**Kick-off: folding training hexacopter**

Flight schools need a six-rotor aircraft for lessons and licence tests. They buy from our catalogue, 1,000 a year, and carry it to the field in a small van with one instructor. Students will land it hard and break things.

**Flight**
- Wheelbase 1,800 mm, propellers of the 34 inch size: the class the tests are flown in.
- Payload 20 kg, as ballast or equipment.
- 16.1 kg at most without batteries, so that it takes off at 41 kg.
- Schools own the batteries: two 6-cell 22 Ah packs, each 200 x 90 x 65 mm and 2.45 kg, giving 44.4 V in series. They are swapped between lessons.
- 20 minutes in the air empty and 8 minutes loaded, each with a fifth of the charge left.

**Transport and handling**
- Folded, it stands on its own gear within 1,400 x 1,400 mm and 800 mm high.
- One person opens and folds it by hand, with no tools and no loose parts.
- A damaged rotor drive is changed at the field with hex keys, without soldering.

**Conditions**
- Rain, dust and wet grass: IP65. Use from -10 to 40 °C.
- A touchdown at 1 m/s with full payload must bend nothing.

**Cost and making**
- Works cost 5,000 euros at most, without batteries.
- We make moulded and machined parts in plastic and light alloy. We cannot lay up or press carbon fibre or mould carbon-filled plastics, and our moulds have no unscrewing cores. Motors, flight electronics and standard sections are bought.

Please come back with a layout, the load cases, and an open list of what misses these targets.

The designer's answer:

## What flight and students ask of it

At 41 kg each rotor hovers at 41 x 9.81 / 6 = 67 N. I size the structure for a peak of 216 N a rotor.

- Moment at an arm's root, 740 mm inboard of the rotor: 216 x 0.74 = 160 N m.
- Tray load: 20 kg and two packs, 245 N.
- Touchdown: 1 m/s taken up in 18.5 mm of springing brakes at v²/s = 5.5 g; with the weight itself that makes 6.5 g. The springing is an assumption.

## Getting 1.8 m into a van

Rotors 900 mm from the centre also stand 900 mm apart. Blades 850 mm across, nominally 34 inch, leave 50 mm between tips.

| Choice | Taken | Rejected | Why |
|---|---|---|---|
| Stowing | Arms swing sideways round the body | Arms swing down | The arm reaches 603 mm past the fold, so its axis would have to stand higher than 584 mm, on longer legs |
| | | Arms pull off | Loose parts |
| Propeller | Two hinged blades | One piece | Folded rotors lie 571 mm apart, so propellers 850 mm long would cross or stick out |
| Fold lock | Ribbed nut over a split thread | Lever latch | A latch closes to one position; a nut on a cone takes up wear |
| Drive | Direct | Geared | The motor already has the torque |

The fold pivot is 375 mm out and 31 mm beside the tube's axis. Each arm swings 111.5° and snaps into a fork on its neighbour's hinge. Folded, the aircraft measures about 1,260 x 1,220 mm and 705 mm to the propeller bolts.

## An arm that opens but does not work loose

The arm is a bought 40 x 37 mm carbon tube. Its section modulus is 1,683 mm³, so the root moment gives 95 MPa.

At the fold the moment is 216 x 0.525 = 113 N m. The fixed hinge body runs on as a half shell beside the outer tube, and the hinge leaf carries the other half. The nut runs over both on a 50 x 5 mm thread and seats on a cone, wedging them onto the tube. If the fixed shell carried everything alone, it would see about 34 MPa at its full wall and 50 MPa at the first thread root. Moist PA6-GF30 breaks near 110 MPa. The thread's notch, fatigue and heat are not in that sum; they must be worked out, and the hinge load-tested, before release.

The seated nut keeps 3.5 mm of free travel. On a slope of 0.15 that takes up 1.05 mm of diameter, for moulding scatter and swelling. An O-ring drags on the tube to keep the nut where it is put; a shaking test must show that it still does once the nylon has crept. The pivot is a shoulder screw in reamed bores, so it shares the moment.

At the body, two die-cast saddles 60 mm apart hold each tube between two plates. One casting serves as upper and lower half.

## Rotor and blades

| | Needed | Available |
|---|---|---|
| Hover torque | 7.9 x 67 / 216 = 2.5 N m | 0.087 x 50 A = 4.4 N m lasting |
| Peak torque | 7.9 N m | 0.087 x 105 A = 9.1 N m |
| Speed at peak | 4,300 rpm | 4,900 rpm unloaded; under load still to be measured |
| Thrust on the lower bearing | 216 N and 40 N of preload | about 600 N, a quarter of a 6001's static rating |

The supply limits all six rotors together to 300 A for five seconds, about twice the loaded weight in thrust.

At 4,300 rpm each blade pulls 3,000 N. The eye has 151 mm² of net section: 20 MPa, with an estimated peak of 60 MPa beside the hole and 22 MPa more from flapping. Carbon-filled nylon would give more margin, but we cannot mould it. Each blade turns on a bronze bush and an 8 mm shoulder screw; a wave spring sets the friction.

## Carrying packs and ballast

Splayed legs stand on two skids, and an open tray hangs between them, so packs are swapped without opening the body. Its long strap slots leave only 25 mm of plate at each end. A 10 x 2 mm square tube under each end bridges them: 5,510 N mm / 145 mm³ = 38 MPa for each g at mid-span, or 247 MPa at 6.5 g. The strip of sheet above bends with it and takes 133 / (725 + 133) of that by its stiffness, which leaves 209 MPa; 6061-T6 yields at 240 MPa or more.

The legs have a 2 mm wall. If the skids slide freely at touchdown, each leg takes 43.5 x 9.81 x 6.5 / 4 = 693 N on a lever of 134 mm below the tray: 693 x 134 / 464 mm³ = 200 MPa. A 1.5 mm wall would save 0.16 kg, but at 693 x 134 / 375 = 248 MPa it might bend. The skids still have 1.5 mm, which is too thin: they stand on cushions at their ends, some 157 mm outside the tees, and 693 x 157 / 375 = 290 MPa is above yield. A 2.5 mm wall would see 693 x 157 / 537 = 203 MPa.

## Materials and processes at 1,000 a year

Six equal arms turn 1,000 aircraft into 6,000 of most arm parts, which pays for moulds and dies. Milling the hinges and pods from bar would not suit the cost aim.

| Pieces | Material | Process and what it asks |
|---|---|---|
| Hinge body and leaf, lock nut, stow clip, leg sockets, tees, rungs, plug holder, body shell | PA6-GF30 | Moulded; draft and cored walls; pivot bores reamed, nut thread turned |
| Blades | PA6-GF30 | Moulded over the bush |
| Canopy, case covers | ASA | Moulded |
| Lamp lenses | PC | Moulded |
| Tube bushes, plug seats | PA6 | Moulded |
| Distribution board | FR4 | Etched, soldered |
| Pod foot plates | 6061-T6 | Laser-cut |
| Root clamps, pod mounts and caps, stator carriers, rotor caps | Aluminium A380 | Die-cast with draft; bearing and bond seats turned |
| Body plates, deck | Phenolic laminate | Routed flat |
| Tray | Aluminium 7075-T6 | Laser-cut, countersunk |
| Propeller hub; top plate | 7075-T6; 6061-T6 | Milled; laser-cut and reamed |
| Legs, skids, rails, tray hangers | 6061-T6 | Sawn from tube or extrusion, drilled, anodised |
| Motor shaft | Stainless 420 | Turned, hardened, ground |
| Collars, bungs, seals, cushions | EPDM | Moulded |

Bought: carbon tubes, stators and magnet rings, bearings, speed controllers, lamps, avionics, connectors and fasteners.

## Current, looms and water

The battery plug on a leg is also the isolator. Two 6 AWG leads feed a round distribution board between the plates. One 10 mm loom runs down each arm, set in a spiral that draws back the slack when the arm opens. One rubber bung shuts the stub at the fold, another the outer tube just before the pod's plug; between them only the loom's jacket gets wet.

The pod plug is held in a seat inside the tube, and the speed controller's socket comes down on it. Four clamp screws and two key screws free the pod, with no lead to unsolder.

Foam under the canopy, sealing washers, arm collars and case seals close the housings. The motors' coils are bought potted in epoxy, since varnish alone would leave them open to dust and water; cooling air still passes between them. A hover at 43.5 kg takes 2.6 / 0.087 = 30 A, which makes (30 / 50)² = 36% of the copper heat at the lasting 50 A. That leaves room for what the potting holds back, but only a test can show how much that is.

## Building and servicing

1. Fit the lower plate, shell, leg sockets and board.
2. Build the side frames on the bench, push them into the sockets, hang the tray and connect the battery leads.
3. Push the riveted stubs through their collars onto the lower clamp halves, then add the upper halves and plate.
4. Draw in the looms, pin the outer arms, run on the nuts and lower the pods.
5. Fit the deck, avionics and canopy, and the propellers last.

The 140 mm board lifts out through a 146 mm hatch once canopy and deck are off.

## Check against the brief

| Target | Verdict |
|---|---|
| Wheelbase 1,800 mm | Met: 2 x 900 mm |
| 34 inch propellers | Met as a nominal size: 850 mm measured |
| Payload 20 kg | **Missed** within a 41 kg take-off: 17.5 kg. At 43.5 kg to be tested: the supply's lasting 160 A should give 402 x (160 / 105)^(2/3) = 530 N, against 427 N |
| 16.1 kg without batteries | **Missed**: estimated 18.6 kg. Take-off with 20 kg is then 43.5 kg. Question to the buyer: may it weigh that, or is less payload enough? |
| Two packs, 44.4 V | Met: 2 x 22.2 V; side by side they cover 180 x 200 mm of the 280 x 258 mm tray |
| Endurance | To be tested. From an estimated 105 A at 41 kg, scaled to the heavier aircraft: 17.6 Ah / 115 A = 9.2 min loaded, 17.6 / 46 = 23 min empty |
| Folded size | Met: 1,260 x 1,220 x 705 mm, within 1,400 x 1,400 x 800 mm |
| By hand, no loose parts | No tools or loose parts: met, nuts and clips stay on the arms. One person: to be tested, since each arm closes only once its neighbour is well on its way |
| Drive change with hex keys | Met: six hex socket screws free the pod, and its plug parts as it lifts |
| IP65 | **Missed** so far at the motors: IP65 lets no dust in, and the gap round the stators stays open to it. The coils are potted against dust and water; whether that passes, and how hot they run, must be tested. Before release the motors need dust seals and another way to shed heat, or the buyer must say whether potted coils in open motors will do. The sealed housings are still to be tested with dust and water jets |
| -10 to 40 °C | To be tested, with the nuts wet and cold, and with the drives loaded at 40 °C |
| 1 m/s touchdown | **Missed** by the sums at 6.5 g: the skids see 290 MPa against a yield of 240 MPa or more, so they need the thicker wall. Rails and legs stay below it on an even landing, with 209 and 693 x 134 / 464 = 200 MPa; one skid touching first has still to be worked out, and a drop test must confirm the springing |
| 5,000 euros | Not costed, which must be done before release; six equal arms, shared castings and standard tube serve it |

Weak spots, all still open:
- Blade eyes would not survive twice the pull, so they need a spin test. First the eye must become a milled aluminium root with the blade moulded round it. Its anchor has still to be worked out, since the blade is only some 5 mm thick there; the test must show that the nylon holds it at twice the pull.
- Phenolic plates are less stiff than carbon ones. Their sag and stress under an arm's 160 N m have still to be worked out, and may call for more than 3 mm.
- The motors' feed has no fuse, since a blown one would drop the aircraft. Each arm needs its own, screwed in at the board, so that a short in a loom stops one rotor and no soldering follows. Room for six must still be found there; tests must show that a fuse blows before the packs' own protection trips, and that the aircraft lands on five.

Open points:
- Blade roots, arm fuses and thicker skids are not yet in the model that follows, and all three hold up its release.
- Their mass comes on top of the 18.6 kg, and the buyer's answer must cover it.
- The heat test of the potted stators holds up the release too.

design.py (build123d, millimetres) builds the pieces and their assembly, and ends with product, the parts list, where each made piece names the folder of its shop programs. Its other words: bodies: what moves as one, the first standing still; joins: how the copies of a body hold; joints: a tree, each at 0 in the pose drawn; stops: copies that meet at the end of a range; cables: drawn only; order: each copy with the way it comes from, and how far; show: about six seconds of the product at work; carries: the load of its use; yearly: how many are made in a year; spec: the ratings, loads, sizes and flows of such a product; drives: what moves each axis; tools: tool points with their payload; balances: it walks, flies, swims or balances. Part 1 of 4:

FILE: design.py
"""Folding training hexacopter: 1800 mm wheelbase, 34 inch propellers, 20 kg payload. The nose points to -y."""

from functools import cache
from math import acos, atan2, cos, degrees, pi, radians, sin, sqrt, tan

from build123d import *


# Layout
ARM_COUNT = 6
ARM_Z = 584  # axis of the arm tubes above the floor
ROTOR_R = 900
FOLD_R, FOLD_Y = 375, -31  # fold pivot: along the arm, beside the tube
FOLD_ANGLE = 111.5
TUBE_D, TUBE_BORE = 40, 37  # the standard 40 mm drone arm tube
TUBE_R = TUBE_D / 2
BOND = 0.1  # glue line, on the diameter
DRAFT, CAST_DRAFT, CORE_DRAFT = 0.7, 1.5, 3  # mouldings; die castings outside and inside
M3_CLEAR, M4_CLEAR = 3.4, 4.5

# Canopy
PLAN = [(48, -187), (143, -132), (153, -70), (186, -33)]  # front right quarter of the rim
PLAN_Z, PLAN_CORNER = 620, 9
CANOPY_WALL, CANOPY_DRAFT, CANOPY_EDGE = 2.3, 4, 3
SKIRT_Z, NOSE_Z, NOSE_RAMP = 613, 585, (-185, -175)
# y, crown z, ridge x and z, foot x and z, wing z at WING_X
CANOPY_ROWS = [
    (-200, 631, 106, 631, 128, 630, 629, 621),
    (-155, 645, 104, 644, 126, 638, 635, 623),
    (-105, 664, 102, 661, 124, 647, 640, 624),
    (-55, 676, 99, 672, 121, 653, 643, 625),
    (0, 680, 95, 676, 117, 655, 644, 625),
    (55, 676, 90, 672, 112, 651, 639, 624),
    (105, 664, 85, 660, 107, 642, 632, 622),
    (155, 644, 80, 642, 102, 633, 627, 619),
    (200, 626, 76, 625, 98, 624, 622, 616),
]
WING_X = (150, 200)
CANOPY_KNOTS = [48, 81, 90, 98, 109, 122, 133, 155, 205]  # run along a section from the crown, to each of its points
POSTS = [(sx * x, sy * y) for x, y in ((45, 158), (138, 79)) for sx in (1, -1) for sy in (1, -1)]
POST_LENGTH = 70
WELL_D, WELL_WALL = 6.8, 1.6

# Body shell
SHELL_Z, SHELL_TOP, SHELL_WALL, SHELL_DRAFT, SHELL_INSET = 550.2, 621, 2.8, 1.5, 3.1
SHELL_LIP, SHELL_TAB = 13, 9
ARM_HOLE, COLLAR_D, COLLAR_LENGTH, COLLAR_NECK, COLLAR_R = 44, 49, 11, 4.5, 182.3
VENT_COUNT, VENT_PITCH, VENT_WIDTH, VENT_Z = 7, 10, 4, (556, 581)
GASKET_T, REBATE = 3, 0.95  # a square foam strip lies in a rebate round the rim; the skirt squeezes it by a quarter, and lifts off its nose with 40 N

# Hub
PLATE_T, PLATE_INSET = 3, 8.5
CLAMP_HEIGHT, CLAMP_GAP, CLAMP_WIDTH, CLAMP_WALL, CLAMP_BOLT_Y = 28, 0.5, 12, 3.5, 26
CLAMP_R, CLAMP_WEB, CLAMP_TOOTH = (100, 160), 3, (12, 6.5)  # saddles along each arm, and the toothed webs between them
LOWER_Z, UPPER_Z = ARM_Z - CLAMP_HEIGHT - PLATE_T, ARM_Z + CLAMP_HEIGHT
TONGUE_TIP, TONGUE_ROOT, TONGUE_HALF, STAR_R, HATCH_D = 169, 140, 33, 125, 146  # upper plate; the board lifts out through the hatch
GROMMETS, GROMMET_HOLE, HEAVY_LEAD = [(130, -41), (148, -41)], 13, 8.5  # 6 AWG leads, whose lugs pass the holes
SEAL3, SEAL4 = (4.6, 6.4, 1.2), (6.2, 9, 1)  # steel ring of a bonded sealing washer: inside, outside, thickness
LIP3, LIP4 = (3.1, SEAL3[0], 1.5), (4.6, SEAL4[0], 1.25)  # its rubber lip, which is squeezed by a fifth
BOARD_D, BOARD_T, BOARD_LIFT = 140, 2, 12
BOARD_Z = LOWER_Z + PLATE_T + BOARD_LIFT
BOARD_HOLES = [(sx * 54, sy * 31) for sx in (1, -1) for sy in (1, -1)]
SOCKET_SIZE, SOCKET_PITCH, SOCKET_HOLE, PLUG_LENGTH = (27.1, 20.8, 10), 10.9, 3.8, 14  # XT90PW-M; the plugs lie under the hatch
SOCKET_PIN_R, SOCKET_BACK, SOCKET_CORNER = 28, 2.5, 4.1  # its pins from the centre, its body behind them, and its bevelled back corners
SOCKET_LUGS, SOCKET_SLOT = (9.4, 9.45), (1.4, 0.6)  # its two mounting lugs: ahead of the pins and beside the middle, and their slots
SOCKET_R = SOCKET_PIN_R - SOCKET_BACK + SOCKET_SIZE[0] / 2
THROTTLE_SOCKET, THROTTLE_PINS = (7.4, 5.1, 9, 6), (2.54, 1.1)  # a latching Molex SL header beside each outlet; pins: pitch and hole
THROTTLE_R, THROTTLE_Y, THROTTLE_SIDES = 57, 15.5, (1, -1, 1, -1, -1, 1)
FEED_ANGLE, TERMINAL_Y, TERMINAL = -30, 10, (13, 13, 12)  # the battery leads come in side by side between two arms, to M5 terminals
TERMINAL_PINS, TERMINAL_FLOOR = (5, 2.54, 1.5), 1.5  # pins: rows each way, pitch, hole
TERMINAL_LAND, TERMINAL_CLEAR = 14, 2  # each stands on copper of its own pole, and the other pole keeps this far off
LUG_PALM, LUG_BARREL = (12, 2), (10, 24)  # width and thickness; where the barrel begins and ends
CONTROL_HEADER_AT, MODULE_SOCKET_AT, MODULE_PINS = (0, 58), (0, -56), (5, 2.7)
DECK_HALF, DECK_Y, DECK_TAIL, DECK_T, DECK_LIFT, DECK_CORNER = 86, (-58, 62), (30, 143), 2, 8, 12
DECK_Z = UPPER_Z + PLATE_T + DECK_LIFT
DECK_HOLES = [(sx * 68, sy * 46) for sx in (1, -1) for sy in (1, -1)] + [(0, 88)]
DECK_SLOTS, DECK_SLOT = [(0, 45), (0, -42)], (56, 16)
CONTROL_SOCKET, MODULE_SOCKET, LAMP_SOCKET = (22.4, 5.8, 7, 2), (10.2, 5.2, 9, 6), (7.4, 5.8, 7, 2)  # size, and how far the plug stands out
# Avionics: place, size, and the side and offset of each socket
CONTROLLER = (0, 0), (54, 50, 18), [(90, 6), (0, 15), (0, -15), (180, 0), (90, -14), (270, 12), (180, -15)]
POWER_MODULE = (-66, -4), (34, 53, 15), [(0, 4)]  # takes the battery's voltage through an XT30 lead of its own
RECEIVER = (66, 22), (30, 32, 12), [(180, 7)]
RADIO = (66, -19), (32, 36, 14), [(180, -4)]
GNSS = (0, 118), (52, 44, 15), [(270, 14)]  # on the deck's tail; a hover's current adds 4 microtesla at its compass, which the controller takes off by the sensor's reading
STATUS_LAMP, STATUS_LENS = ((0, 112), (26, 22, 8), [(90, 0)]), 10  # lies on the lower plate and shines down through it
SENSOR = (84, TERMINAL_Y), (16, 26, 44), [(270, 0)]  # stands on the lower plate, round the plus lead
AVIONICS = [CONTROLLER, POWER_MODULE, RECEIVER, RADIO, GNSS, STATUS_LAMP, SENSOR]
PORT, PORT_Z, PORT_DEPTH, PORT_PLUG, CONTACT_GRIP = (11, 4.4), 4, 3, 5, 0.04
# Stub antennas hang under the lower plate, below all carbon: the receiver's two at nose and tail, the data radio's on the left
ANTENNAS, ANTENNA, ANTENNA_BASE, ANTENNA_STUD = [(0, -95), (30, 140), (-118, 14)], (8, 45), (13, 4), (6, 7.5)  # diameter and length each
ANTENNA_HOLE, ANTENNA_RING, ANTENNA_GROOVE = 6.4, (7, 1.5), (2.1, 1.15)  # an O-ring in its base seals the hole

# Fold hinge; x runs along the arm from the pivot's station
SLEEVE_R, SLEEVE_START, STUB_END = 23.2, -75, -4
STUB_START = 92  # from the centre
BUNG_X, BUNG_WALL, BUNG_GRIP = (-20, -8), 3, 0.45
BUNG_SLEEVE, LOOM_GRIP = (14, -1), 0.5  # diameter and end of the sleeve that grips the loom, and keeps it off the bore's edge
LOOM_D = 10  # one jacketed cable an arm
BUSH_FLANGE, BUSH_LENGTH, BUSH_THROAT = 2, 12, 31.5  # lines the mouth of the outer tube
DRAIN_X, DRAIN_D = -56, 3  # under the outer tube, from the rotor axis
RIVET_D, RIVET_X = 4, (-64, -30)
PAD_D, PAD_X, PAD_Z, PAD_HOLE, OPEN_PAD = 15, -47, 23.3, 10, 4  # antenna seat; all but the front left one are blanked
PIVOT_D, PIVOT_SHANK, PIVOT_WASHER = 6, 5.96, (6.4, 12, 1.6)  # reamed bores on a shoulder screw, so the pivot shares the arm's moment with the cradle
BLOCK_BACK, BLOCK_FRONT, BLOCK_HALF, JAW_HALF = -22, 11.5, 28.4, 23.2
BLOCK_SLOT, JAW_BACK, BLOCK_BLEND = (-19.2, -16), -14, 0.9
EAR_CORE_WALL = 1  # stands between the cored root of each ear and the block's shoulder
GUSSET_X, GUSSET_T = -24, 2  # runs from the sleeve up to the ears
EAR_R, KNUCKLE_R, KNUCKLE_HALF, WEB_END = 11, 7.5, 23, 11
THREAD_D, THREAD_PITCH, THREAD_DEPTH, THREAD_CREST, THREAD_FLANK, THREAD_PLAY = 50, 5, 1.5, 2, 15, 0.25  # Tr 50 x 5, shallow
THREAD_START, THREAD_END = 18, 50
CONE_X, CONE_R, CONE_SLOPE = 59, 23.3, 0.15  # the nut seats on this cone, and wedges both shells onto the tube
TAKE_UP = 3.5  # free travel of the seated nut at its front, its lip and its thread: 1.05 on the diameter, for 0.8 of scatter and swelling
SHELL_GAP, CRADLE_END, LEAF_END = 1.5, 67, 70.5
LEAF_RIVET_X, LEAF_RIVET_ANGLE = 56, 45
NUT_FRONT, NUT_END, NUT_R, NUT_TAPER_X, NUT_TIP_R, NUT_RELIEF = BLOCK_FRONT + TAKE_UP, 80, 28.5, (59, 69), 25.8, (50, 58)
NUT_LIP = NUT_END - LEAF_END - TAKE_UP
NUT_FLUTES, NUT_TRAVEL = 30, 115
NUT_RING, NUT_RING_GROOVE = (TUBE_D, 2), (2.7, 1.7)  # an O-ring drags on the tube, so the nut stays where it is put
CLIP_AT, CLIP_ANGLE, CLIP_REACH, CLIP_T, CLIP_HALF = (3, 41), 38.5, 70, 12, 23.5
CLIP_WAIST, CLIP_PRONG, CLIP_MOUTH, CLIP_TIP = 16, 5.5, 38.6, 86
CLIP_LUG = (8, 15)  # stop lugs: height over the clip's middle, and where they begin across it
CLIP_EAR_Y, CLIP_BACK, CLIP_RING = 48, -8, (4, 1.5)  # two O-rings, squeezed by a fifth, give the clip its friction
CLIP_RECESS, CLIP_RAMP = (7.8, 1), (2.7, 0.7)  # each lies in a recess of the clip, and rides up a ramp at the jaw's mouth

# Power pod; x runs along the arm from the rotor axis, z from the tube's axis
TUBE_END = 62
SADDLE_X, SADDLE_HALF, SADDLE_GAP, CAST_WALL = (-46, 54), 27.5, 0.5, 1.8
CASE_X, CASE_HALF, CASE_Z, CASE_CORNER = (-90, 54.6), 33.5, (23, 47), 7
POD_SCREWS = [(x, y) for x in (-23, 31) for y in (23.5, -23.5)]
NOTCH_WIDTH, NOTCH_HALF, LEDGE_Z = 6.5, 8, -15
KEY_X, KEY_Y, KEY_Z = (-6, 15), 26.3, 4.5
FOOT_X, FOOT_HALF, FOOT_Z, FOOT_T = (-29, 41), 19, -34, 2  # plate for a nozzle or other accessory
FOOT_SCREWS = [(x, y) for x in (-23, 35) for y in (13, -13)]
FOOT_POST = 5.5  # a third post each side, between the screws
FOOT_NOTCHES, FOOT_NOTCH = (-8, 20), (15, 3)
MOTOR_SCREWS = [(sx * 31, sy * 12) for sx in (1, -1) for sy in (1, -1)]
MOTOR_SEAT_Z = 27  # under the heads of the motor screws
CASE_WALL, CONTROLLER_T = 1.5, 11
LEAD_WINDOW, WINDOW_STEP, WINDOW_WALL = (34, 20), 0.6, 2  # in the saddle; the tube's is a step smaller, and one grommet lines both
# The loom's plug stands in a seat in the tube, and the controller's socket comes down on it through the window, so the pod lifts off with no lead on it
POD_PLUG_Z, POD_FLANGE, POD_BOOT = (-10, 6), (16, 2), 14  # its body; width and thickness of its flange
POD_SOCKET, PLUG_FLOAT, PLUG_PLAY = (23, 13), 1, 0.4  # a blind-mated plug stops short of its socket's face and floor; play in the seat
PLUG_SEAT_X, PLUG_SEAT_TOP, PLUG_SEAT_WALL, PLUG_SEAT_DRAFT = (-22, 21), 12, 1.6, 0.6
SEAL_T, SEAL_GAP, SEAL_LIP, SEAL_GRIP, SEAL_BAND = 2.5, 1.9, 2, 0.2, 3  # the case's seal: its flange is squeezed by 0.6, and its lip grips the walls
CASE_FLOOR, RIM_Z = CASE_Z[0] + CAST_WALL, CASE_Z[1] - SEAL_GAP
CAPACITORS, CAPACITOR = [(-75, 8), (-75, -8)], (13, 15)  # the controller's, under the cover
COVER_SCREWS, COVER_END, COVER_TOP, COVER_WALL = [(-83, 26.5), (-83, -26.5)], -52, 56, 2
LENS_R, LENS_END, LENS_TAB = 24.5, 78, (12, 24, 40)
LENS_SCREW_X, LENS_SCREW_Z, LENS_NOTCH = 58.5, -22.3, 7  # one screw, up inside the tab, holds lens and lamp to the tube
LAMP_X, LAMP_FLANGE, LAMP_THREAD = 48, (38.4, 1), 8
LAMP_RING, LAMP_RING_X, LAMP_GROOVE = (33.5, 2), 51.5, (2.7, 33.7)  # the lamp stops the tube's end with an O-ring; groove: width and root
MOTOR_D, RING_Z, RING_WALL, MAGNET_T, MAGNET_COUNT = 117, (58, 82), 1.5, 2.5, 42
STATOR_D, STATOR_BORE, STACK_Z, SLOT_COUNT = 108, 76, (60, 73), 36
CARRIER_R, CARRIER_BASE, CARRIER_TOP = 54, 2, 77
CARRIER_RIM_R, CARRIER_RIM_Z = 57, (52.5, 56)
SEAT_TOP, BEARING_TUBE_R = 70, 16.5
PHASE_X, PHASE_PITCH, PHASE_HOLE, PHASE_LEAD = -44, 10, 7, 4.5
PHASE_PLUG, PHASE_NOSE = (9, 30), (27, 7, 9)  # under the motor; it mates as the motor is lowered
AIR_R, AIR_ANGLES, AIR_HOLE = 45.5, (58, 74, 90, 106, 122), 9  # cooling air for the windings, outside the case's seal
BEARING_BORE, BEARING_D, BEARING_WIDTH, BEARING_Z = 12, 28, 8, (48, 68)  # 6001
SEAT_D, JOURNAL_D = 27.98, 11.99  # N7 and g6: the outer rings are pressed in, and the shaft slides through the inner ones
BEARING_SPACER, BEARING_SHIM = (12.1, 15, 11.8), (12, 17, 0.5)  # the spacer is 0.2 short, and closes only under a knock
BEARING_SPRING = (12.3, 16.5, 1)  # a wave washer as fitted; it preloads both bearings, and lifts the rotor as the thrust does
CAP_RIM_Z, CAP_TOP, CAP_FLAT_R, SPIGOT_Z, CAP_BOSS_Z = 87, 89, 23, 79.5, 79
SHAFT_END, SHAFT_BORE, SHAFT_HEAD, SHAFT_GROOVE, SHAFT_PRESS = 44.5, 7, (17, 2.5), (11.5, 1.1), 0.03  # groove for DIN 471
CIRCLIP_Z = BEARING_Z[0] - BEARING_SHIM[2] - 1
STOCK = 0.6  # left on cast faces that are turned

# A rotor gives 67 N at 2450 rpm in a hover at 41 kg, and 216 N at 4300 rpm with 7.9 N m; there each blade pulls 3000 N
PIVOT_R, HUB_HALF, HUB_ARM_Z = 37, 10.5, 100
HUB_SCREW_AT, HUB_LOBE, HUB_SCOOP, HUB_SINK = 14.2, 6, (14, 2.5), (7.5, 4.2)  # scoop: radius and depth; counterbores: diameter and depth
HUB_SCREWS = [(sx * HUB_SCREW_AT, sy * HUB_SCREW_AT) for sx in (1, -1) for sy in (1, -1)]
HUB_POST_X, HUB_POST, HUB_POST_GAP = 18.5, (4, 17), 0.4
TOP_PLATE_T = 5
TOP_PLATE_HOLE = 8.1  # leaves room for the scatter of the bolts' pitch, so that the plate slides under its springs
ROOT_R, LUG_T, ROOT_TIP, ROOT_NOSE = 16, 6.4, 38, 4  # an eye as thick as its collar would leave voids, so it is wider than the hub
ROOT_T, ROOT_COLLAR = 10, 18.4  # at full speed the eye bears 20 MPa net, and 60 MPa at the sides of the hole, to which flapping adds 22
BLADE_WASHER, BLADE_SPRING = (8.2, 18, 0.5), (8.5, 12, 2)  # a wave spring under each bolt's head, as fitted: 1.1 from solid, 47 to 73 N over the stack's scatter
BLADE_BUSH = (8.03, 12, ROOT_T)  # moulded into the eye
BOLT_D, BOLT_SHANK, BOLT_SHOULDER, BOLT_THREAD, BOLT_HEAD = 8, 7.97, 22, (6, 7), (15, 3, 4)  # the shank fits the hub, and bears 340 MPa even with no help from the plate
WASHER_T = BLADE_WASHER[2]
BLADE_Z = HUB_ARM_Z + WASHER_T + ROOT_T / 2
TOP_PLATE_Z = HUB_ARM_Z + 2 * WASHER_T + ROOT_T
BOLT_Z = TOP_PLATE_Z + TOP_PLATE_T + BLADE_SPRING[2]
BLADE_FOLD = (-110.5, 111.5)
PROP_ANGLES = (90, 90, 102, 90, 90, 90)
# radius, leading edge, trailing edge, twist, thickness, camber in per cent of the chord
BLADE_ROWS = [
    (43, 9, -9, 0, 4.4, 0), (56, 15.5, -16, 4, 4.6, 1), (72, 22, -24.5, 7.5, 4.9, 2), (92, 25, -33, 9.5, 5.3, 3), (116, 25, -39, 10.5, 5.4, 4),
    (146, 24.5, -36.5, 11, 5.2, 4.5), (182, 23, -33, 11, 4.9, 5), (224, 21.5, -29, 10.5, 4.4, 5.5), (272, 19.5, -25, 9.5, 3.9, 5.5), (324, 17.5, -21.5, 8.3, 3.3, 5.5),
    (364, 15.6, -18.8, 7.4, 2.9, 5.5), (397, 13.9, -16.4, 6.7, 2.5, 5), (425, 12.5, -14.5, 6, 2.2, 4.5),
]
TIP_ROUND = 11
EDGE_LAND = 0.7

# Landing gear; in a side frame z runs up the legs from the skid and x points outward
SKID_X, SKID_Z, SKID_LENGTH = 318, 16, 540
SPLAY, LEG_Y, LEG_D, LEG_WALL, SKID_WALL = 20.5, 76, 20, 2, 1.5  # a leg of 1.5 might bend at touchdown
LEG_BORE, LEAD_IN = 20.1, 1  # in sockets and collars
RUNG_PIN = (3, 8)  # a spring pin through each collar sets the rung's height
LEG_R = LEG_D / 2
LEG_TOP = (LOWER_Z - SKID_Z) / cos(radians(SPLAY))
LEG_TOP_X = SKID_X - LEG_TOP * sin(radians(SPLAY))
LEG_START, FITTING_R = 10.5, 13.2
TEE_HALF, TEE_HEIGHT, TEE_BOLT_Z, TEE_GAP, TEE_PAD = 24, 46, 33, 0.3, 13.6
SOCKET_LENGTH, SOCKET_BOLT, SOCKET_FLANGE = 50, 34, 5.6
SOCKET_BOLTS = [(x, y) for x in (-16, 8) for y in (19, -19)]  # on the plate, from the leg's axis
RUNG_Z, RUNG_HALF, RUNG_HEIGHT, RUNG_WALL, RUNG_COLLAR, PINCH_Y, PINCH_SLIT = (147, 398), 6.5, 18, 2.8, 30, 56, 2.4
HANGER_WIDTH, HANGER_T, HANGER_CORNER, HANGER_BOLT_Y = 28, 7, 1.5, (41, PINCH_Y)
HANGER_SLEEVE, SLEEVE_HOLE = (4.2, 6, 2 * RUNG_HALF), 5.9  # the inner bolt is tightened on this sleeve, so no nylon creeps under it
TRAY_SIZE, TRAY_T, TRAY_Z, TRAY_CORNER, TRAY_TAB, TRAY_BOLT_X = (280, 258), 4, 361, 14, (150, 42, 78), 135
RAIL, RAIL_WALL, RAIL_CORNER, RAIL_LENGTH, RAIL_Y, RAIL_RIVET_X = 10, 2, 0.5, 260, 109.5, (102, 122)  # a square tube under each end of the tray carries the load past the slots
# centre, overall length, width, direction: strap and vent slots
TRAY_SLOTS = [((s * x, 0), 208, 12, 90) for x in (56, 88) for s in (1, -1)]
TRAY_SLOTS += [((s * x, t * 54), 42, 5, 90) for x in (17, 117) for s in (1, -1) for t in (1, -1)]
TRAY_SLOTS += [((0, t * 93), 34, 9, 0) for t in (1, -1)]
CUSHION_LENGTH, CUSHION_END, CUSHION_NECK_R, CUSHION_GRIP = 58, 6, 13, 0.6
HOLDER_Z, PLUG_X, PLUG_SIZE, HOLDER_Y, HOLDER_WALL = 480, 26, (16, 34, 32), (-14, 14), 3.2
PLUG_GROOVE, PLUG_SCREW_Z = (3.2, 1.8), 23.7  # a screw's tip stands in a grip groove of the plug

ADD, CUT, KEEP = Mode.ADD, Mode.SUBTRACT, Mode.INTERSECT
ON_BASE = (Align.CENTER, Align.CENTER, Align.MIN)


# Features that many pieces share


def polar(r, angle):
    return r * cos(radians(angle)), r * sin(radians(angle))


def turned_by(point, angle):
    x, y = point
    return x * cos(radians(angle)) - y * sin(radians(angle)), x * sin(radians(angle)) + y * cos(radians(angle))


def corners(x0, x1, y0, y1):
    return [(x0, y0), (x1, y0), (x1, y1), (x0, y1)]


def level(z, down=False):
    return Plane((0, 0, z), (1, 0, 0), (0, 0, -1 if down else 1))


def flank(y):
    """A sketch plane with the axes x and z, at y."""
    return Plane.XZ.offset(-y)


def outline(points, plane=Plane.XY, corner=0):
    """A polygon with rounded corners, as a sketch."""
    turn = sum(a[0] * b[1] - a[1] * b[0] for a, b in zip(points, points[1:] + points[:1]))
    with BuildSketch(plane) as sketch:
        Polygon(*(points if turn > 0 else points[::-1]), align=None)
        if corner:
            fillet(sketch.vertices(), corner)
    return sketch.sketch


def prism(points, plane, height, draft=0, corner=0, both=False, mode=ADD):
    """Extrudes a polygon along the plane's normal; with draft it narrows as it goes."""
    if height < 0:
        plane, points = Plane(plane.origin, plane.x_dir, -plane.z_dir), [(x, -y) for x, y in points]
    extrude(outline(points, plane, corner), abs(height), taper=draft, both=both, mode=mode)


def lathe(profile, axis=Axis.Z, mode=ADD):
    """Revolves a profile of (radius, height) points about Z, or of (x, radius) points about X."""
    revolve(outline(profile, Plane.XZ), axis, mode=mode)


def rod(d, start, end, draft=0, mode=ADD):
    """A round boss or hole between two points; with draft it narrows toward the second."""
    way = Vector(end) - Vector(start)
    plane, tip = Plane(start, z_dir=way), d / 2 - way.length * tan(radians(draft))
    add(Solid.make_cone(d / 2, tip, way.length, plane) if draft else Solid.make_cylinder(d / 2, way.length, plane), mode=mode)


def bore(d, start, end, draft=0):
    rod(d, start, end, draft, CUT)


def brick(x0, x1, y0, y1, z0, z1, mode=ADD):
    add(Solid.make_box(x1 - x0, y1 - y0, z1 - z0, Plane((x0, y0, z0))), mode=mode)


def tapped(d, pitch, mouth, way, thread, drilled):
    """A blind tapped hole: the thread at its major diameter, and the tap drill with its point beyond."""
    mouth, way, core = Vector(mouth), Vector(way), d - pitch
    bore(d, mouth, mouth + way * thread)
    bore(core, mouth, mouth + way * drilled)
    add(Solid.make_cone(core / 2, 0, core * 0.3, Plane(mouth + way * drilled, z_dir=way)), mode=CUT)


def pitched(angle):
    return tan(radians(angle))


# Body


def plan_points(inset):
    """The body's sixteen corners, set in from the canopy's rim."""
    right = PLAN + [(x, -y) for x, y in PLAN[::-1]]
    rim = [Vector(p) for p in right + [(-x, y) for x, y in right[::-1]]]
    points = []
    for before, here, after in zip(rim[-1:] + rim, rim, rim[1:] + rim[:1]):
        a, b = (Vector(-way.Y, way.X).normalized() for way in (here - before, after - here))
        moved = here + (a + b) * (inset / (1 + a.dot(b)))
        points.append((moved.X, moved.Y))
    return points


def canopy_inset(z):
    return (z - PLAN_Z) * pitched(CANOPY_DRAFT)


def shell_inset(z):
    return SHELL_INSET + (SHELL_TOP - z) * pitched(SHELL_DRAFT)


@cache
def canopy_form(wall):
    """The canopy's solid form, less a wall: an arched centre band between two low wings."""
    base = NOSE_Z - 5 - wall
    with BuildPart() as form:
        sections = []
        for y, crown, ridge_x, ridge_z, foot_x, foot_z, mid_z, tip_z in CANOPY_ROWS:
            step, slope = ridge_z - foot_z, (foot_z - mid_z) / (WING_X[0] - foot_x)
            half = [(ridge_x / 2, (3 * crown + ridge_z) / 4), (ridge_x - 14, ridge_z + 0.27 * (crown - ridge_z)), (ridge_x - 5, ridge_z), (ridge_x + 2, ridge_z - 0.14 * step),
                    ((ridge_x + foot_x) / 2, ridge_z - 0.55 * step), (foot_x, foot_z + 0.05 * step), (foot_x + 10, foot_z - 10 * slope), (WING_X[0], mid_z), (WING_X[1], tip_z)]
            points = [Vector(x - wall / 2 if x > 0 else x + wall / 2 if x else 0, y, z - wall) for x, z in [(-x, z) for x, z in half[::-1]] + [(0, crown)] + half]
            top = Edge.make_spline(points, parameters=[-v for v in CANOPY_KNOTS[::-1]] + [0] + CANOPY_KNOTS)
            floor = [Vector(p.X, y, base - 5) for p in (points[-1], points[0])]
            sections.append(Face(Wire([top, *Wire.make_polygon([points[-1], *floor, points[0]], close=False).edges()])))
        loft(sections)
        prism(plan_points(canopy_inset(base) + wall), level(base), 110, CANOPY_DRAFT, PLAN_CORNER + 6, mode=KEEP)
        skirt = [e for f in form.faces() if f.bounding_box().min.Z < base + 1 for e in f.edges()]
        if not wall:
            fillet([e for e in skirt if e.bounding_box().min.Z > base + 1], CANOPY_EDGE)
    return form.part


def under_skirt(lift=0):
    """Side view of all that lies below the canopy's lower edge."""
    front, back = NOSE_RAMP
    return [(-260, 500), (260, 500), (260, SKIRT_Z + lift), (back, SKIRT_Z + lift), (front, NOSE_Z + lift), (-260, NOSE_Z + lift)]


def make_canopy():
    seat = LOWER_Z + PLATE_T + POST_LENGTH
    with BuildPart() as wells:
        for x, y in POSTS:
            rod(WELL_D + 2 * WELL_WALL + 1, (x, y, seat + 40), (x, y, seat), DRAFT)
    with BuildPart() as room:
        add(canopy_form(CANOPY_WALL))
        add(wells.part, mode=CUT)
    with BuildPart() as canopy:
        add(canopy_form(0))
        add(room.part, mode=CUT)
        prism(under_skirt(), Plane.YZ, 260, both=True, mode=CUT)
        for x, y in POSTS:
            bore(WELL_D + 1, (x, y, seat + 42), (x, y, seat + 2), DRAFT)
            bore(M3_CLEAR, (x, y, seat - 1), (x, y, seat + 3))
    return canopy.part


@cache
def body_shell_moulding():
    floor = SHELL_Z + SHELL_WALL
    with BuildSketch(level(SHELL_Z)) as opening:
        add(outline(plan_points(SHELL_LIP), corner=PLAN_CORNER))
        for x, y in POSTS:  # tabs for the screws of the canopy posts
            way = (0, 1 if y > 0 else -1) if abs(y) > abs(x) else (1 if x > 0 else -1, 0)
            with Locations((x + 15 * way[0], y + 15 * way[1])):
                SlotCenterToCenter(30, SHELL_TAB, 90 * abs(way[1]), mode=CUT)
    with BuildPart() as shell:
        prism(plan_points(shell_inset(SKIRT_Z)), level(SKIRT_Z), SHELL_Z - SKIRT_Z, SHELL_DRAFT, PLAN_CORNER + 2)
        prism(plan_points(SHELL_INSET + REBATE), level(SKIRT_Z), SHELL_TOP - SKIRT_Z, CANOPY_DRAFT, PLAN_CORNER + 2 - REBATE)
        chamfer(shell.faces().sort_by(Axis.Z)[0].edges(), 1.2)
        prism(plan_points(SHELL_INSET + SHELL_WALL), level(SHELL_TOP), floor - SHELL_TOP, SHELL_DRAFT, PLAN_CORNER, mode=CUT)
        extrude(opening.sketch, SHELL_WALL, mode=CUT)
        for x, y in POSTS:
            bore(M3_CLEAR, (x, y, SHELL_Z), (x, y, floor))
        with BuildSketch(flank(PLAN[0][1])):
            with Locations((0, sum(VENT_Z) / 2)), GridLocations(VENT_PITCH, 0, VENT_COUNT, 1):
                SlotOverall(VENT_Z[1] - VENT_Z[0], VENT_WIDTH, 90)
        extrude(amount=-9, mode=CUT)
    return shell.part


def make_body_shell():
    with BuildPart() as shell:
        add(body_shell_moulding())
        for angle in ARM_ANGLES:
            bore(ARM_HOLE, (*polar(COLLAR_R - 10, angle), ARM_Z), (*polar(COLLAR_R + 5, angle), ARM_Z))
    return shell.part


def make_vent_membrane():  # keeps spray out of the vents
    with BuildPart() as membrane:
        brick(-36, 36, 0, 0.4, -2, VENT_Z[1] - VENT_Z[0] + 3)
    return membrane.part


def make_antenna():
    (d, length), (base, high), (stud, proud), (wide, deep), ring = ANTENNA, ANTENNA_BASE, ANTENNA_STUD, ANTENNA_GROOVE, ANTENNA_RING[0] / 2
    with BuildPart() as antenna:
        lathe([(0, proud), (stud / 2, proud), (stud / 2, 0), (base / 2, 0), (base / 2, -high), (d / 2, -high - 3), (d / 2 - 0.5, 1.5 - length), (d / 2 - 2, -length), (0, -length)])
        lathe(corners(ring, ring + wide, -deep, 0), mode=CUT)
    return antenna.part


def make_canopy_gasket():  # as it lies before the canopy squeezes it
    seat, corner = SHELL_INSET + REBATE, PLAN_CORNER + 2 - REBATE
    with BuildPart() as gasket:
        prism(plan_points(seat - GASKET_T), Plane.XY, GASKET_T, CANOPY_DRAFT, corner + GASKET_T)
        prism(plan_points(seat), Plane.XY, GASKET_T, CANOPY_DRAFT, corner, mode=CUT)
    return gasket.part


def make_arm_collar():
    inner, neck, outer = TUBE_R - 0.45, ARM_HOLE / 2 + 0.15, COLLAR_D / 2
    with BuildPart() as collar:
        lathe([(inner + 0.8, -COLLAR_NECK), (neck - 0.7, -COLLAR_NECK), (neck, 1 - COLLAR_NECK), (neck, 0), (outer, 0), (outer - 0.3, COLLAR_LENGTH - 1),
               (outer - 1.3, COLLAR_LENGTH), (inner + 0.8, COLLAR_LENGTH), (inner, COLLAR_LENGTH - 1), (inner, 1 - COLLAR_NECK)])
    return collar.part


ARM_ANGLES = [360 / ARM_COUNT * k for k in range(ARM_COUNT)]
CLAMP_BOLTS = [turned_by((r, s * CLAMP_BOLT_Y), a) for a in ARM_ANGLES for r in CLAMP_R for s in (1, -1)]
LEG_BOLTS = [(s * (LEG_TOP_X + x), s * (t * LEG_Y + y)) for s in (1, -1) for t in (-1, 1) for x, y in SOCKET_BOLTS]
STUB_KEYS = [polar(CLAMP_R[0], a) for a in ARM_ANGLES]


def make_lower_plate():
    with BuildPart() as plate:
        prism(plan_points(PLATE_INSET), Plane.XY, PLATE_T, corner=PLAN_CORNER)
        with Locations(*CLAMP_BOLTS, *LEG_BOLTS):
            Hole(M4_CLEAR / 2)
        with Locations(*POSTS, *BOARD_HOLES):
            Hole(M3_CLEAR / 2)
        with Locations(*GROMMETS):
            Hole(GROMMET_HOLE / 2)
        with Locations(STATUS_LAMP[0]):
            Hole(STATUS_LENS / 2)
        with Locations(*ANTENNAS):
            Hole(ANTENNA_HOLE / 2)
    return plate.part


def make_upper_plate():
    tongue = [(TONGUE_ROOT, -TONGUE_HALF), (TONGUE_TIP, -TONGUE_HALF), (TONGUE_TIP, TONGUE_HALF), (TONGUE_ROOT, TONGUE_HALF), polar(STAR_R, 180 / ARM_COUNT)]
    with BuildPart() as plate:
        prism([turned_by(p, a) for a in ARM_ANGLES for p in tongue], Plane.XY, PLATE_T, corner=6)
        Hole(HATCH_D / 2)
        with Locations(*CLAMP_BOLTS, *STUB_KEYS):
            Hole(M4_CLEAR / 2)
        with Locations(*DECK_HOLES):
            Hole(M3_CLEAR / 2)
    return plate.part


def make_deck():
    right = [(DECK_HALF, DECK_Y[0]), (DECK_HALF, DECK_Y[1]), (DECK_TAIL[0], DECK_Y[1] + 30), DECK_TAIL]
    with BuildPart() as deck:
        with BuildSketch():
            add(outline(right + [(-x, y) for x, y in right[::-1]], corner=DECK_CORNER))
            with Locations(*DECK_SLOTS):
                SlotOverall(*DECK_SLOT, mode=CUT)
        extrude(amount=DECK_T)
        with Locations(*DECK_HOLES):
            Hole(M3_CLEAR / 2)
    return deck.part


CLAMP_MIDDLE, SADDLE_AT = sum(CLAMP_R) / 2, (CLAMP_R[1] - CLAMP_R[0]) / 2


@cache
def root_clamp_casting():
    height, outer, (tooth, high) = CLAMP_HEIGHT - CLAMP_GAP, TUBE_R + CLAMP_WALL, CLAMP_TOOTH
    with BuildPart() as saddle:
        rod(2 * outer, (-CLAMP_WIDTH, 0, 0), (CLAMP_WIDTH, 0, 0))
        prism(corners(-CLAMP_WIDTH / 2, CLAMP_WIDTH / 2, -30, 30), level(CLAMP_GAP), height, CAST_DRAFT, mode=KEEP)
        prism(corners(-2.2, 2.2, -CLAMP_BOLT_Y, CLAMP_BOLT_Y), level(CLAMP_GAP), height, CAST_DRAFT)
        for y in (-CLAMP_BOLT_Y, CLAMP_BOLT_Y):
            rod(CLAMP_WIDTH - 1, (0, y, CLAMP_GAP), (0, y, CLAMP_HEIGHT), CAST_DRAFT)
    with BuildPart() as clamp:
        for y in (-CLAMP_BOLT_Y, CLAMP_BOLT_Y):
            prism(corners(-SADDLE_AT, SADDLE_AT, y - CLAMP_WEB / 2, y + CLAMP_WEB / 2), level(CLAMP_GAP), height, 1)
        prism([(0, 2 * high), (SADDLE_AT - 6, CLAMP_HEIGHT), (6 - SADDLE_AT, CLAMP_HEIGHT)], Plane.XZ, TUBE_D, both=True, mode=CUT)
        # The tooth of each half enters the notch of the other, and carries the arm's moment from plate to plate
        prism(corners(-tooth / 2, tooth / 2, CLAMP_BOLT_Y - CLAMP_WEB / 2, CLAMP_BOLT_Y + CLAMP_WEB / 2), level(CLAMP_GAP), -high, 1)
        prism(corners(-tooth / 2 - 0.15, tooth / 2 + 0.15, -CLAMP_BOLT_Y - CLAMP_WEB, CLAMP_WEB - CLAMP_BOLT_Y), level(CLAMP_GAP), high, 1, mode=CUT)
        with Locations((SADDLE_AT, 0), (-SADDLE_AT, 0)):
            add(saddle.part)
        rod(CLAMP_WIDTH - 1, (-SADDLE_AT, 0, CLAMP_GAP), (-SADDLE_AT, 0, CLAMP_HEIGHT), CAST_DRAFT)
        bore(TUBE_D, (-2 * SADDLE_AT, 0, 0), (2 * SADDLE_AT, 0, 0))
        for x in (-SADDLE_AT, SADDLE_AT):
            for y in (-CLAMP_BOLT_Y, CLAMP_BOLT_Y):  # cored from both ends
                for z in (CLAMP_GAP, CLAMP_HEIGHT):
                    bore(M4_CLEAR + height * pitched(2), (x, y, z), (x, y, CLAMP_GAP + height / 2), 2)
    return clamp.part


def make_root_clamp():  # half a clamp; a screw in the crown keys the stub against turning
    with BuildPart() as clamp:
        add(root_clamp_casting())
        with Locations((-SADDLE_AT, 0)):
            Hole(4 / 2)
    return clamp.part


def terminal_pins():
    rows, pitch, _ = TERMINAL_PINS
    return [((i - rows // 2) * pitch, (j - rows // 2) * pitch) for i in range(rows) for j in range(rows)]


def throttle_pins(k):
    """Where the signal and the ground pin of arm k's throttle socket stand on the board."""
    return [turned_by((THROTTLE_R + s * THROTTLE_PINS[0] / 2, THROTTLE_SIDES[k] * THROTTLE_Y), ARM_ANGLES[k]) for s in (-1, 1)]


def make_power_board():
    with BuildPart() as board:
        Cylinder(BOARD_D / 2, BOARD_T, align=ON_BASE)
        with Locations(*BOARD_HOLES):
            Hole(3.2 / 2)
        with Locations(*[turned_by((SOCKET_PIN_R, s * SOCKET_PITCH / 2), a) for a in ARM_ANGLES for s in (1, -1)]):
            Hole(SOCKET_HOLE / 2)
        with BuildSketch():
            with PolarLocations(SOCKET_PIN_R + SOCKET_LUGS[0], ARM_COUNT), GridLocations(0, 2 * SOCKET_LUGS[1], 1, 2):
                SlotOverall(*SOCKET_SLOT)
        extrude(amount=BOARD_T, mode=CUT)
        with Locations(*[pin for k in range(ARM_COUNT) for pin in throttle_pins(k)]):
            Hole(THROTTLE_PINS[1] / 2)
        with Locations(MODULE_SOCKET_AT), GridLocations(MODULE_PINS[0], 0, 2, 1):
            Hole(MODULE_PINS[1] / 2)
        with Locations(*[turned_by((x, y + s * TERMINAL_Y), FEED_ANGLE) for s in (1, -1) for x, y in terminal_pins()]):
            Hole(TERMINAL_PINS[2] / 2)
    return board.part


# Fold hinge


@cache
def thread_turn(inner, outer, width):
    """One turn of the lock thread's trapezoid about X, starting at +z; width is taken at the outer radius, and is negative for a ridge."""
    near = abs(width) / 2 + (outer - inner) * pitched(THREAD_FLANK) * (1 if width < 0 else -1)
    path = Edge.make_helix(THREAD_PITCH, THREAD_PITCH, outer)
    section = outline([(inner, -near), (outer, -abs(width) / 2), (outer, abs(width) / 2), (inner, near)], Plane.XZ).face()
    return Plane((0, 0, 0), (0, 0, 1), (1, 0, 0)) * Solid.sweep(section, path, is_frenet=True)


def cone_r(x):
    """The locking cone's radius at a station."""
    return CONE_R - (x - CONE_X) * CONE_SLOPE


@cache
def half_shell(side, start, end):
    """Half of the split lock thread, lying on the tube toward +y or -y."""
    crest, root, seat = THREAD_D / 2, THREAD_D / 2 - THREAD_DEPTH, TUBE_R + BOND / 2
    over, blend = 0.5, BLOCK_BLEND
    groove = thread_turn(root, crest + over, THREAD_PITCH - THREAD_CREST + 2 * over * pitched(THREAD_FLANK))
    into_block = [(BLOCK_FRONT + blend, crest), (BLOCK_FRONT + blend / 3, crest + blend / 3), (BLOCK_FRONT, crest + blend), (start, crest + blend)]
    between_ears = [(BLOCK_FRONT + 2, crest), (BLOCK_FRONT + 0.5, KNUCKLE_HALF - 0.2), (start + 0.5, KNUCKLE_HALF - 0.2)]
    with BuildPart() as shell:
        lathe([(start, seat), (end, seat), (end, cone_r(end) - 0.4), (end - 0.5, cone_r(end - 0.5)), (CONE_X, CONE_R), (THREAD_END + 2, CONE_R), (THREAD_END, crest),
               *(into_block if side > 0 else between_ears)], Axis.X)
        brick(start - 1, end + 1, *sorted((side * SHELL_GAP, side * THREAD_D)), -THREAD_D, THREAD_D, KEEP)
        for x in range(THREAD_START, THREAD_END + THREAD_PITCH, THREAD_PITCH):
            add(Pos(x, 0, 0) * groove, mode=CUT)
    return shell.part

@cache
def hinge_body_moulding():
    lean, ear_y = pitched(DRAFT), FOLD_Y - EAR_R
    clip_wall = CLIP_AT[0] - CLIP_T / 2
    with BuildSketch() as plan:
        Polygon((BLOCK_FRONT, 0), (BLOCK_FRONT - CLIP_EAR_Y * lean, CLIP_EAR_Y), (CLIP_BACK + CLIP_EAR_Y * lean, CLIP_EAR_Y), (CLIP_BACK, 0),
                (BLOCK_BACK, 0), (BLOCK_BACK - ear_y * lean, ear_y), (BLOCK_FRONT + ear_y * lean, ear_y), align=None)
        fillet(plan.vertices().group_by(Axis.Y)[0].sort_by(Axis.X)[-1], EAR_R)
        fillet(plan.vertices().group_by(Axis.Y)[-1].sort_by(Axis.X)[-1], 7)
    with BuildPart() as cradle:  # the sleeve's wall runs on into the half shell
        rod(2 * SLEEVE_R, (0, 0, 0), (BLOCK_FRONT, 0, 0))
        brick(0, BLOCK_FRONT, 0, TUBE_D, -TUBE_D, TUBE_D, KEEP)
    with BuildPart() as hinge:
        extrude(plan.sketch, BLOCK_HALF, both=True)
        # Jaw for the leaf's knuckle, and a slot behind its rib
        jaw = JAW_HALF - ear_y * lean
        for back, front in ((JAW_BACK, 20), BLOCK_SLOT):
            prism(corners(back, front, -jaw, jaw), flank(ear_y), ear_y, DRAFT, mode=CUT)
        # Jaw for the stow clip; its front wall stops the closed clip, its back wall the open clip
        jaw = JAW_HALF + CLIP_EAR_Y * lean
        prism(corners(clip_wall - 0.05, BLOCK_FRONT - 3, -jaw, jaw), flank(CLIP_EAR_Y), CLIP_EAR_Y - 3, DRAFT, mode=CUT)
        prism(corners(0, 20, -jaw, jaw), flank(CLIP_EAR_Y), CLIP_EAR_Y - CLIP_AT[1] + CLIP_T / 2, DRAFT, mode=CUT)
        ramp, rise = CLIP_RAMP
        for s in (1, -1):
            prism([(CLIP_EAR_Y - ramp, s * (jaw - ramp * lean)), (CLIP_EAR_Y, s * (jaw + rise)), (CLIP_EAR_Y, s * (jaw - 1))], Plane.YZ.offset(clip_wall + 1), BLOCK_FRONT - clip_wall, mode=CUT)
        # Ribs fan out from the pivot on both ears
        for s in (1, -1):
            for first, last, far in ((66, 88, 24), (97, 119, 26), (128, 150, 22), (159, 181, 18), (190, 205, 18)):
                pocket = [polar(r, a) for r, a in ((8, first + 3), (far, first), (far, last), (8, last - 3))]
                prism([(x, y + FOLD_Y) for x, y in pocket], level(s * BLOCK_HALF), -s * 1.6, mode=CUT)
            root = [(JAW_BACK, -3.6), (9, -3.6), (9, 5), (CLIP_BACK + 1.8, 5), (CLIP_BACK + 1.8, -EAR_CORE_WALL), (JAW_BACK, -EAR_CORE_WALL)]
            prism(root, level(s * BLOCK_HALF), -s * 3.2, 3, 1.2, mode=CUT)  # cores the root of the ears
        rod(2 * SLEEVE_R, (SLEEVE_START, 0, 0), (0, 0, 0))
        add(cradle.part)
        for s in (1, -1):
            prism([(GUSSET_X, s * (SLEEVE_R - 1)), (CLIP_BACK + 1, s * (SLEEVE_R - 1)), (CLIP_BACK + 1, s * (BLOCK_HALF - 0.5))], flank(0), -GUSSET_T)
        rod(PAD_D, (PAD_X, 0, TUBE_R), (PAD_X, 0, PAD_Z), 5)
        bore(TUBE_D + BOND, (0, 0, 0), (CRADLE_END, 0, 0))
        add(half_shell(1, BLOCK_FRONT - 2, CRADLE_END))
        bore(TUBE_D - 0.4, (SLEEVE_START, 0, 0), (STUB_END, 0, 0), DRAFT)
        bore(TUBE_BORE, (STUB_END, 0, 0), (0, 0, 0))
    return hinge.part


RIVET_ANGLES = (0, 90, 180, 270)


def radial(x, angle, r):
    """A point round an arm's tube; the angle runs from +z toward -y."""
    return x, -r * sin(radians(angle)), r * cos(radians(angle))


def make_hinge_body():
    with BuildPart() as hinge:
        add(hinge_body_moulding())
        bore(TUBE_D + BOND, (SLEEVE_START, 0, 0), (STUB_END, 0, 0))
        bore(TUBE_D + BOND + 1, (SLEEVE_START, 0, 0), (SLEEVE_START + 1, 0, 0), 45)
        bore(PIVOT_D, (0, FOLD_Y, -BLOCK_HALF), (0, FOLD_Y, BLOCK_HALF))
        bore(PAD_HOLE, (PAD_X, 0, 0), (PAD_X, 0, PAD_Z))
        bore(4.2, (*CLIP_AT, -BLOCK_HALF), (*CLIP_AT, BLOCK_HALF))
        for x in RIVET_X:
            for angle in RIVET_ANGLES:
                bore(RIVET_D + 0.1, radial(x, angle, TUBE_R - 1), radial(x, angle, SLEEVE_R + 1))
    return hinge.part


LEAF_R = CONE_R - 0.7  # where the heads of the leaf's rivets lie, below the nut's cone


@cache
def hinge_leaf_moulding():
    back = FOLD_Y - KNUCKLE_R
    with BuildPart() as leaf:
        prism([(0, -SHELL_GAP), (0, back), (WEB_END, back), (WEB_END + 0.45, -SHELL_GAP)], Plane.XY, KNUCKLE_HALF, both=True)
        rod(2 * KNUCKLE_R, (0, FOLD_Y, -KNUCKLE_HALF), (0, FOLD_Y, KNUCKLE_HALF))
        for z in (-18, -9, 0, 9, 18):  # cored between ribs
            floor = -sqrt((TUBE_R + 1.3) ** 2 - max(0, abs(z) - 3) ** 2)
            prism(corners(4.4, WEB_END - 1.8, z - 3.3, z + 3.3), flank(back), back - floor, DRAFT, mode=CUT)
        for s in (1, -1):
            bore(PIVOT_D - 0.4, (0, FOLD_Y, s * KNUCKLE_HALF), (0, FOLD_Y, 0), DRAFT)
        bore(TUBE_D + BOND, (-1, 0, 0), (LEAF_END, 0, 0))
        add(half_shell(-1, WEB_END - 2, LEAF_END))
    return leaf.part


def make_hinge_leaf():
    with BuildPart() as leaf:
        add(hinge_leaf_moulding())
        bore(PIVOT_D, (0, FOLD_Y, -KNUCKLE_HALF), (0, FOLD_Y, KNUCKLE_HALF))
        for angle in (90 - LEAF_RIVET_ANGLE, 90 + LEAF_RIVET_ANGLE):
            bore(RIVET_D + 0.1, radial(LEAF_RIVET_X, angle, TUBE_R - 1), radial(LEAF_RIVET_X, angle, LEAF_R))
            bore(9.1, radial(LEAF_RIVET_X, angle, LEAF_R + 1), radial(LEAF_RIVET_X, angle, LEAF_R - 1.6), 45)
    return leaf.part


NUT_BORE_R = THREAD_D / 2 - THREAD_DEPTH + THREAD_PLAY
NUT_GROOVE, NUT_LEAD, NUT_RING_X = THREAD_CREST + 0.3, THREAD_DEPTH + 0.1, NUT_END - NUT_LIP / 2
NUT_MOUTH_R, NUT_THREAD_X = NUT_BORE_R + NUT_LEAD, THREAD_START + 1.5 + TAKE_UP
NUT_CONE = [(x, cone_r(x)) for x in (NUT_RELIEF[1], NUT_END - NUT_LIP)]


@cache
def lock_nut_moulding():
    (grip, neck), lean, lip = NUT_TAPER_X, pitched(DRAFT), NUT_END - NUT_LIP
    with BuildPart() as nut:
        with BuildSketch(Plane.XZ) as section:
            Polygon((NUT_FRONT, NUT_BORE_R - 0.2), *[(x, r - 0.4) for x, r in NUT_CONE], (lip, TUBE_R + 0.35), (NUT_END, TUBE_R + 0.25), (NUT_END, NUT_TIP_R - 0.6), (NUT_END - 0.6, NUT_TIP_R),
                    (neck, NUT_TIP_R + (NUT_END - neck) * lean), (grip, NUT_R - (grip - NUT_FRONT) * lean), (NUT_FRONT, NUT_R), align=None)
            fillet(section.vertices().filter_by(lambda v: v.X in NUT_TAPER_X), 20)
        revolve(axis=Axis.X)
        for k in range(NUT_FLUTES):
            angle = 360 / NUT_FLUTES * k
            bore(3.8, radial(NUT_END, angle, NUT_R), radial(NUT_FRONT + 3.5, angle, NUT_R + 0.4), DRAFT)
    return nut.part


def make_lock_nut():  # the thread is turned in place of an unscrewing core
    root, (wide, deep), lip = THREAD_D / 2 + THREAD_PLAY, NUT_RING_GROOVE, NUT_END - NUT_LIP
    ridge = thread_turn(NUT_BORE_R - 0.5, root, -NUT_GROOVE)
    with BuildPart() as nut:
        add(lock_nut_moulding())
        lathe([(NUT_FRONT, 0), (NUT_FRONT, NUT_MOUTH_R + 0.5), (NUT_FRONT + 0.5, NUT_MOUTH_R), (NUT_THREAD_X, NUT_MOUTH_R), (NUT_THREAD_X + NUT_LEAD, NUT_BORE_R),
               (NUT_RELIEF[0] - NUT_LEAD, NUT_BORE_R), (NUT_RELIEF[0], NUT_MOUTH_R), (NUT_RELIEF[1], NUT_MOUTH_R), *NUT_CONE, (lip, 0)], Axis.X, CUT)
        lathe(corners(NUT_RING_X - wide / 2, NUT_RING_X + wide / 2, 0, TUBE_R + deep), Axis.X, CUT)
        for x in range(THREAD_START - THREAD_PITCH, NUT_RELIEF[0], THREAD_PITCH):
            add(Pos(x + THREAD_PITCH / 2, 0, 0) * ridge, mode=CUT)
    return nut.part


@cache
def stow_clip_moulding():
    seat, half, (top, start) = TUBE_R + 0.1, CLIP_T / 2, CLIP_LUG
    outer = seat + CLIP_PRONG
    mouth = (CLIP_REACH + sqrt(seat**2 - (CLIP_MOUTH / 2) ** 2), CLIP_MOUTH / 2)
    heel = (half - half * sin(radians(CLIP_ANGLE))) / cos(radians(CLIP_ANGLE))  # meets the jaw's back wall when the clip is out
    with BuildSketch(Plane.XZ) as side:
        with BuildLine():
            back = Polyline((-5.5, 0), (-5.5, CLIP_HALF), (10, CLIP_HALF), (26, CLIP_WAIST), (44, CLIP_WAIST), (CLIP_REACH - 10, outer - 1.5),
                            (CLIP_REACH + 3, outer), (CLIP_TIP - 2, outer + 2), (CLIP_TIP, outer - 2.5), mouth)
            RadiusArc(back @ 1, (CLIP_REACH - seat, 0), -seat)
            mirror(about=Plane.XZ)
        make_face()
        fillet(side.vertices().filter_by_position(Axis.X, 20, CLIP_REACH + 3.5).filter_by(lambda v: abs(v.Y) > 1), 14)
    with BuildPart() as clip:
        extrude(side.sketch, half, taper=DRAFT, both=True)
        for s in (1, -1):
            prism([(-5.5, s * 1.2), (-heel, s * half), (-8, s * half), (-8, s * 1.2)], Plane.XY, CLIP_HALF, both=True, mode=CUT)
            pockets = [corners(x - 3.7, x + 3.7, z - 3.7, z + 3.7) for x in (3.5, 13, 22.5, 32, 41.5) for z in (-9.5, 0, 9.5)]  # waffle ribs
            for t in (1, -1):
                pockets += [[(9.3, t * 15.3), (21, t * 15.3), (9.3, t * 20.5)], [(47, t * 4), (56, t * 19.4), (47, t * 15)]]
            for pocket in pockets:
                prism(pocket, flank(s * half), s * (half - 1.3), 2, 0.6, mode=CUT)
        for t in (1, -1):  # stop lugs, cored from behind
            lug = [(-heel, half - 1), (-heel, half), (-heel + (top - half) * pitched(CLIP_ANGLE), top), (4, top), (9, half - 1)]
            prism(lug, level(t * start), t * (CLIP_HALF - 0.3 - start))
            prism(corners(-0.8, 7.2, t * 15.1, t * 20.2), flank(-half), -CLIP_T + 2, 2, 0.6, mode=CUT)
            bore(CLIP_RECESS[0], (0, 0, t * (CLIP_HALF - CLIP_RECESS[1])), (0, 0, t * CLIP_HALF))
    return clip.part


def make_stow_clip():  # its fork springs over the next arm when that is folded
    with BuildPart() as clip:
        add(stow_clip_moulding())
        Hole(4.2 / 2)
    return clip.part


def make_stub_tube():
    with BuildPart() as tube:
        lathe(corners(STUB_START - FOLD_R, STUB_END, TUBE_BORE / 2, TUBE_R), Axis.X)
        bore(4.1, (CLAMP_R[0] - FOLD_R, 0, 0), (CLAMP_R[0] - FOLD_R, 0, TUBE_D))
        for x in RIVET_X:
            for angle in RIVET_ANGLES:
                bore(RIVET_D + 0.1, radial(x, angle, 10), radial(x, angle, TUBE_D))
    return tube.part


def make_stub_bung():  # shuts a tube against water, and anchors the loom, on which it is threaded before the plugs are soldered
    (x0, x1), seat, (sleeve, tip) = BUNG_X, TUBE_BORE / 2, BUNG_SLEEVE
    with BuildPart() as bung:
        lathe([(x0, 0), (x0, seat - 0.5), (x0 + 1.5, seat + BUNG_GRIP), (x1 - 1.5, seat + BUNG_GRIP), (x1, seat - 0.5), (x1, seat - BUNG_WALL + 0.6), (x0 + 4, seat - BUNG_WALL + 0.3),
               (x0 + 4, sleeve / 2 + 1), (tip, sleeve / 2), (tip, 0)], Axis.X)
        bore(LOOM_D - LOOM_GRIP, (x0, 0, 0), (tip, 0, 0))
    return bung.part


def window(inset):
    """The corners of the way for the leads under the motor, set in from its edge."""
    x, y = (v / 2 - inset for v in LEAD_WINDOW)
    return corners(-x, x, -y, y)


def make_outer_tube():
    pod = ROTOR_R - FOLD_R
    with BuildPart() as tube:
        lathe(corners(BUSH_FLANGE, pod + TUBE_END, TUBE_BORE / 2, TUBE_R), Axis.X)
        for angle in (90 - LEAF_RIVET_ANGLE, 90 + LEAF_RIVET_ANGLE):
            bore(RIVET_D + 0.1, radial(LEAF_RIVET_X, angle, 10), radial(LEAF_RIVET_X, angle, TUBE_D))
        bore(4.1, (pod + KEY_X[1], -TUBE_D, KEY_Z), (pod + KEY_X[1], TUBE_D, KEY_Z))
        prism(window(WINDOW_STEP), Plane((pod, 0, 0)), TUBE_D, corner=5 - WINDOW_STEP, mode=CUT)
        bore(DRAIN_D, (pod + DRAIN_X, 0, 0), (pod + DRAIN_X, 0, -TUBE_D))
        bore(M3_CLEAR, (pod + LENS_SCREW_X, 0, 0), (pod + LENS_SCREW_X, 0, -TUBE_D))
    return tube.part


def make_mouth_bush():  # the loom slides over its bell mouth as the arm folds
    rim, seat, throat, middle = TUBE_R - 0.2, (TUBE_BORE - BOND) / 2, BUSH_THROAT / 2, BUSH_LENGTH / 2
    with BuildPart() as bush:
        with BuildSketch(Plane.XZ) as section:
            Polygon((0, throat + 0.1), (middle, throat), (BUSH_LENGTH, throat + 0.1), (BUSH_LENGTH, seat - 0.6), (BUSH_LENGTH - 1, seat - 0.09), (BUSH_FLANGE, seat),
                    (BUSH_FLANGE, rim), (0, rim), align=None)
            fillet(section.vertices().group_by(Axis.X)[0].sort_by(Axis.Y)[0], 3)
            fillet(section.vertices().group_by(Axis.X)[-1].sort_by(Axis.Y)[0], 1.2)
        revolve(axis=Axis.X)
    return bush.part


def make_seat_cap():
    with BuildPart() as cap:
        lathe([(0, -2.8), (PAD_HOLE / 2 - 0.4, -2.8), (PAD_HOLE / 2 + 0.25, -2), (PAD_HOLE / 2 + 0.25, 0), (PAD_D / 2, 0), (PAD_D / 2, 0.7), (PAD_D / 2 - 0.6, 1.2), (0, 1.2)])
    return cap.part


# Power pod


def clamp_notches(side):
    """Slots beside the tube in which the clamp screws show."""
    for x in {x for x, _ in POD_SCREWS}:
        prism(corners(x - NOTCH_WIDTH / 2, x + NOTCH_WIDTH / 2, -CASE_HALF, CASE_HALF), level(0), side * NOTCH_HALF, CORE_DRAFT, mode=CUT)


def case_plan(inset):
    return corners(CASE_X[0] + inset, CASE_X[1] - inset, inset - CASE_HALF, CASE_HALF - inset)


def cover_posts(play=0):
    """The corners of the case that are filled for the cover's screws."""
    for x, y in COVER_SCREWS:
        s = 1 if y > 0 else -1
        prism(corners(x - 12, x + 3.3 + play, y - s * (3.3 + play), y + s * 12), level(CASE_Z[0]), CASE_Z[1] - CASE_Z[0], 1.2, 3, mode=CUT)
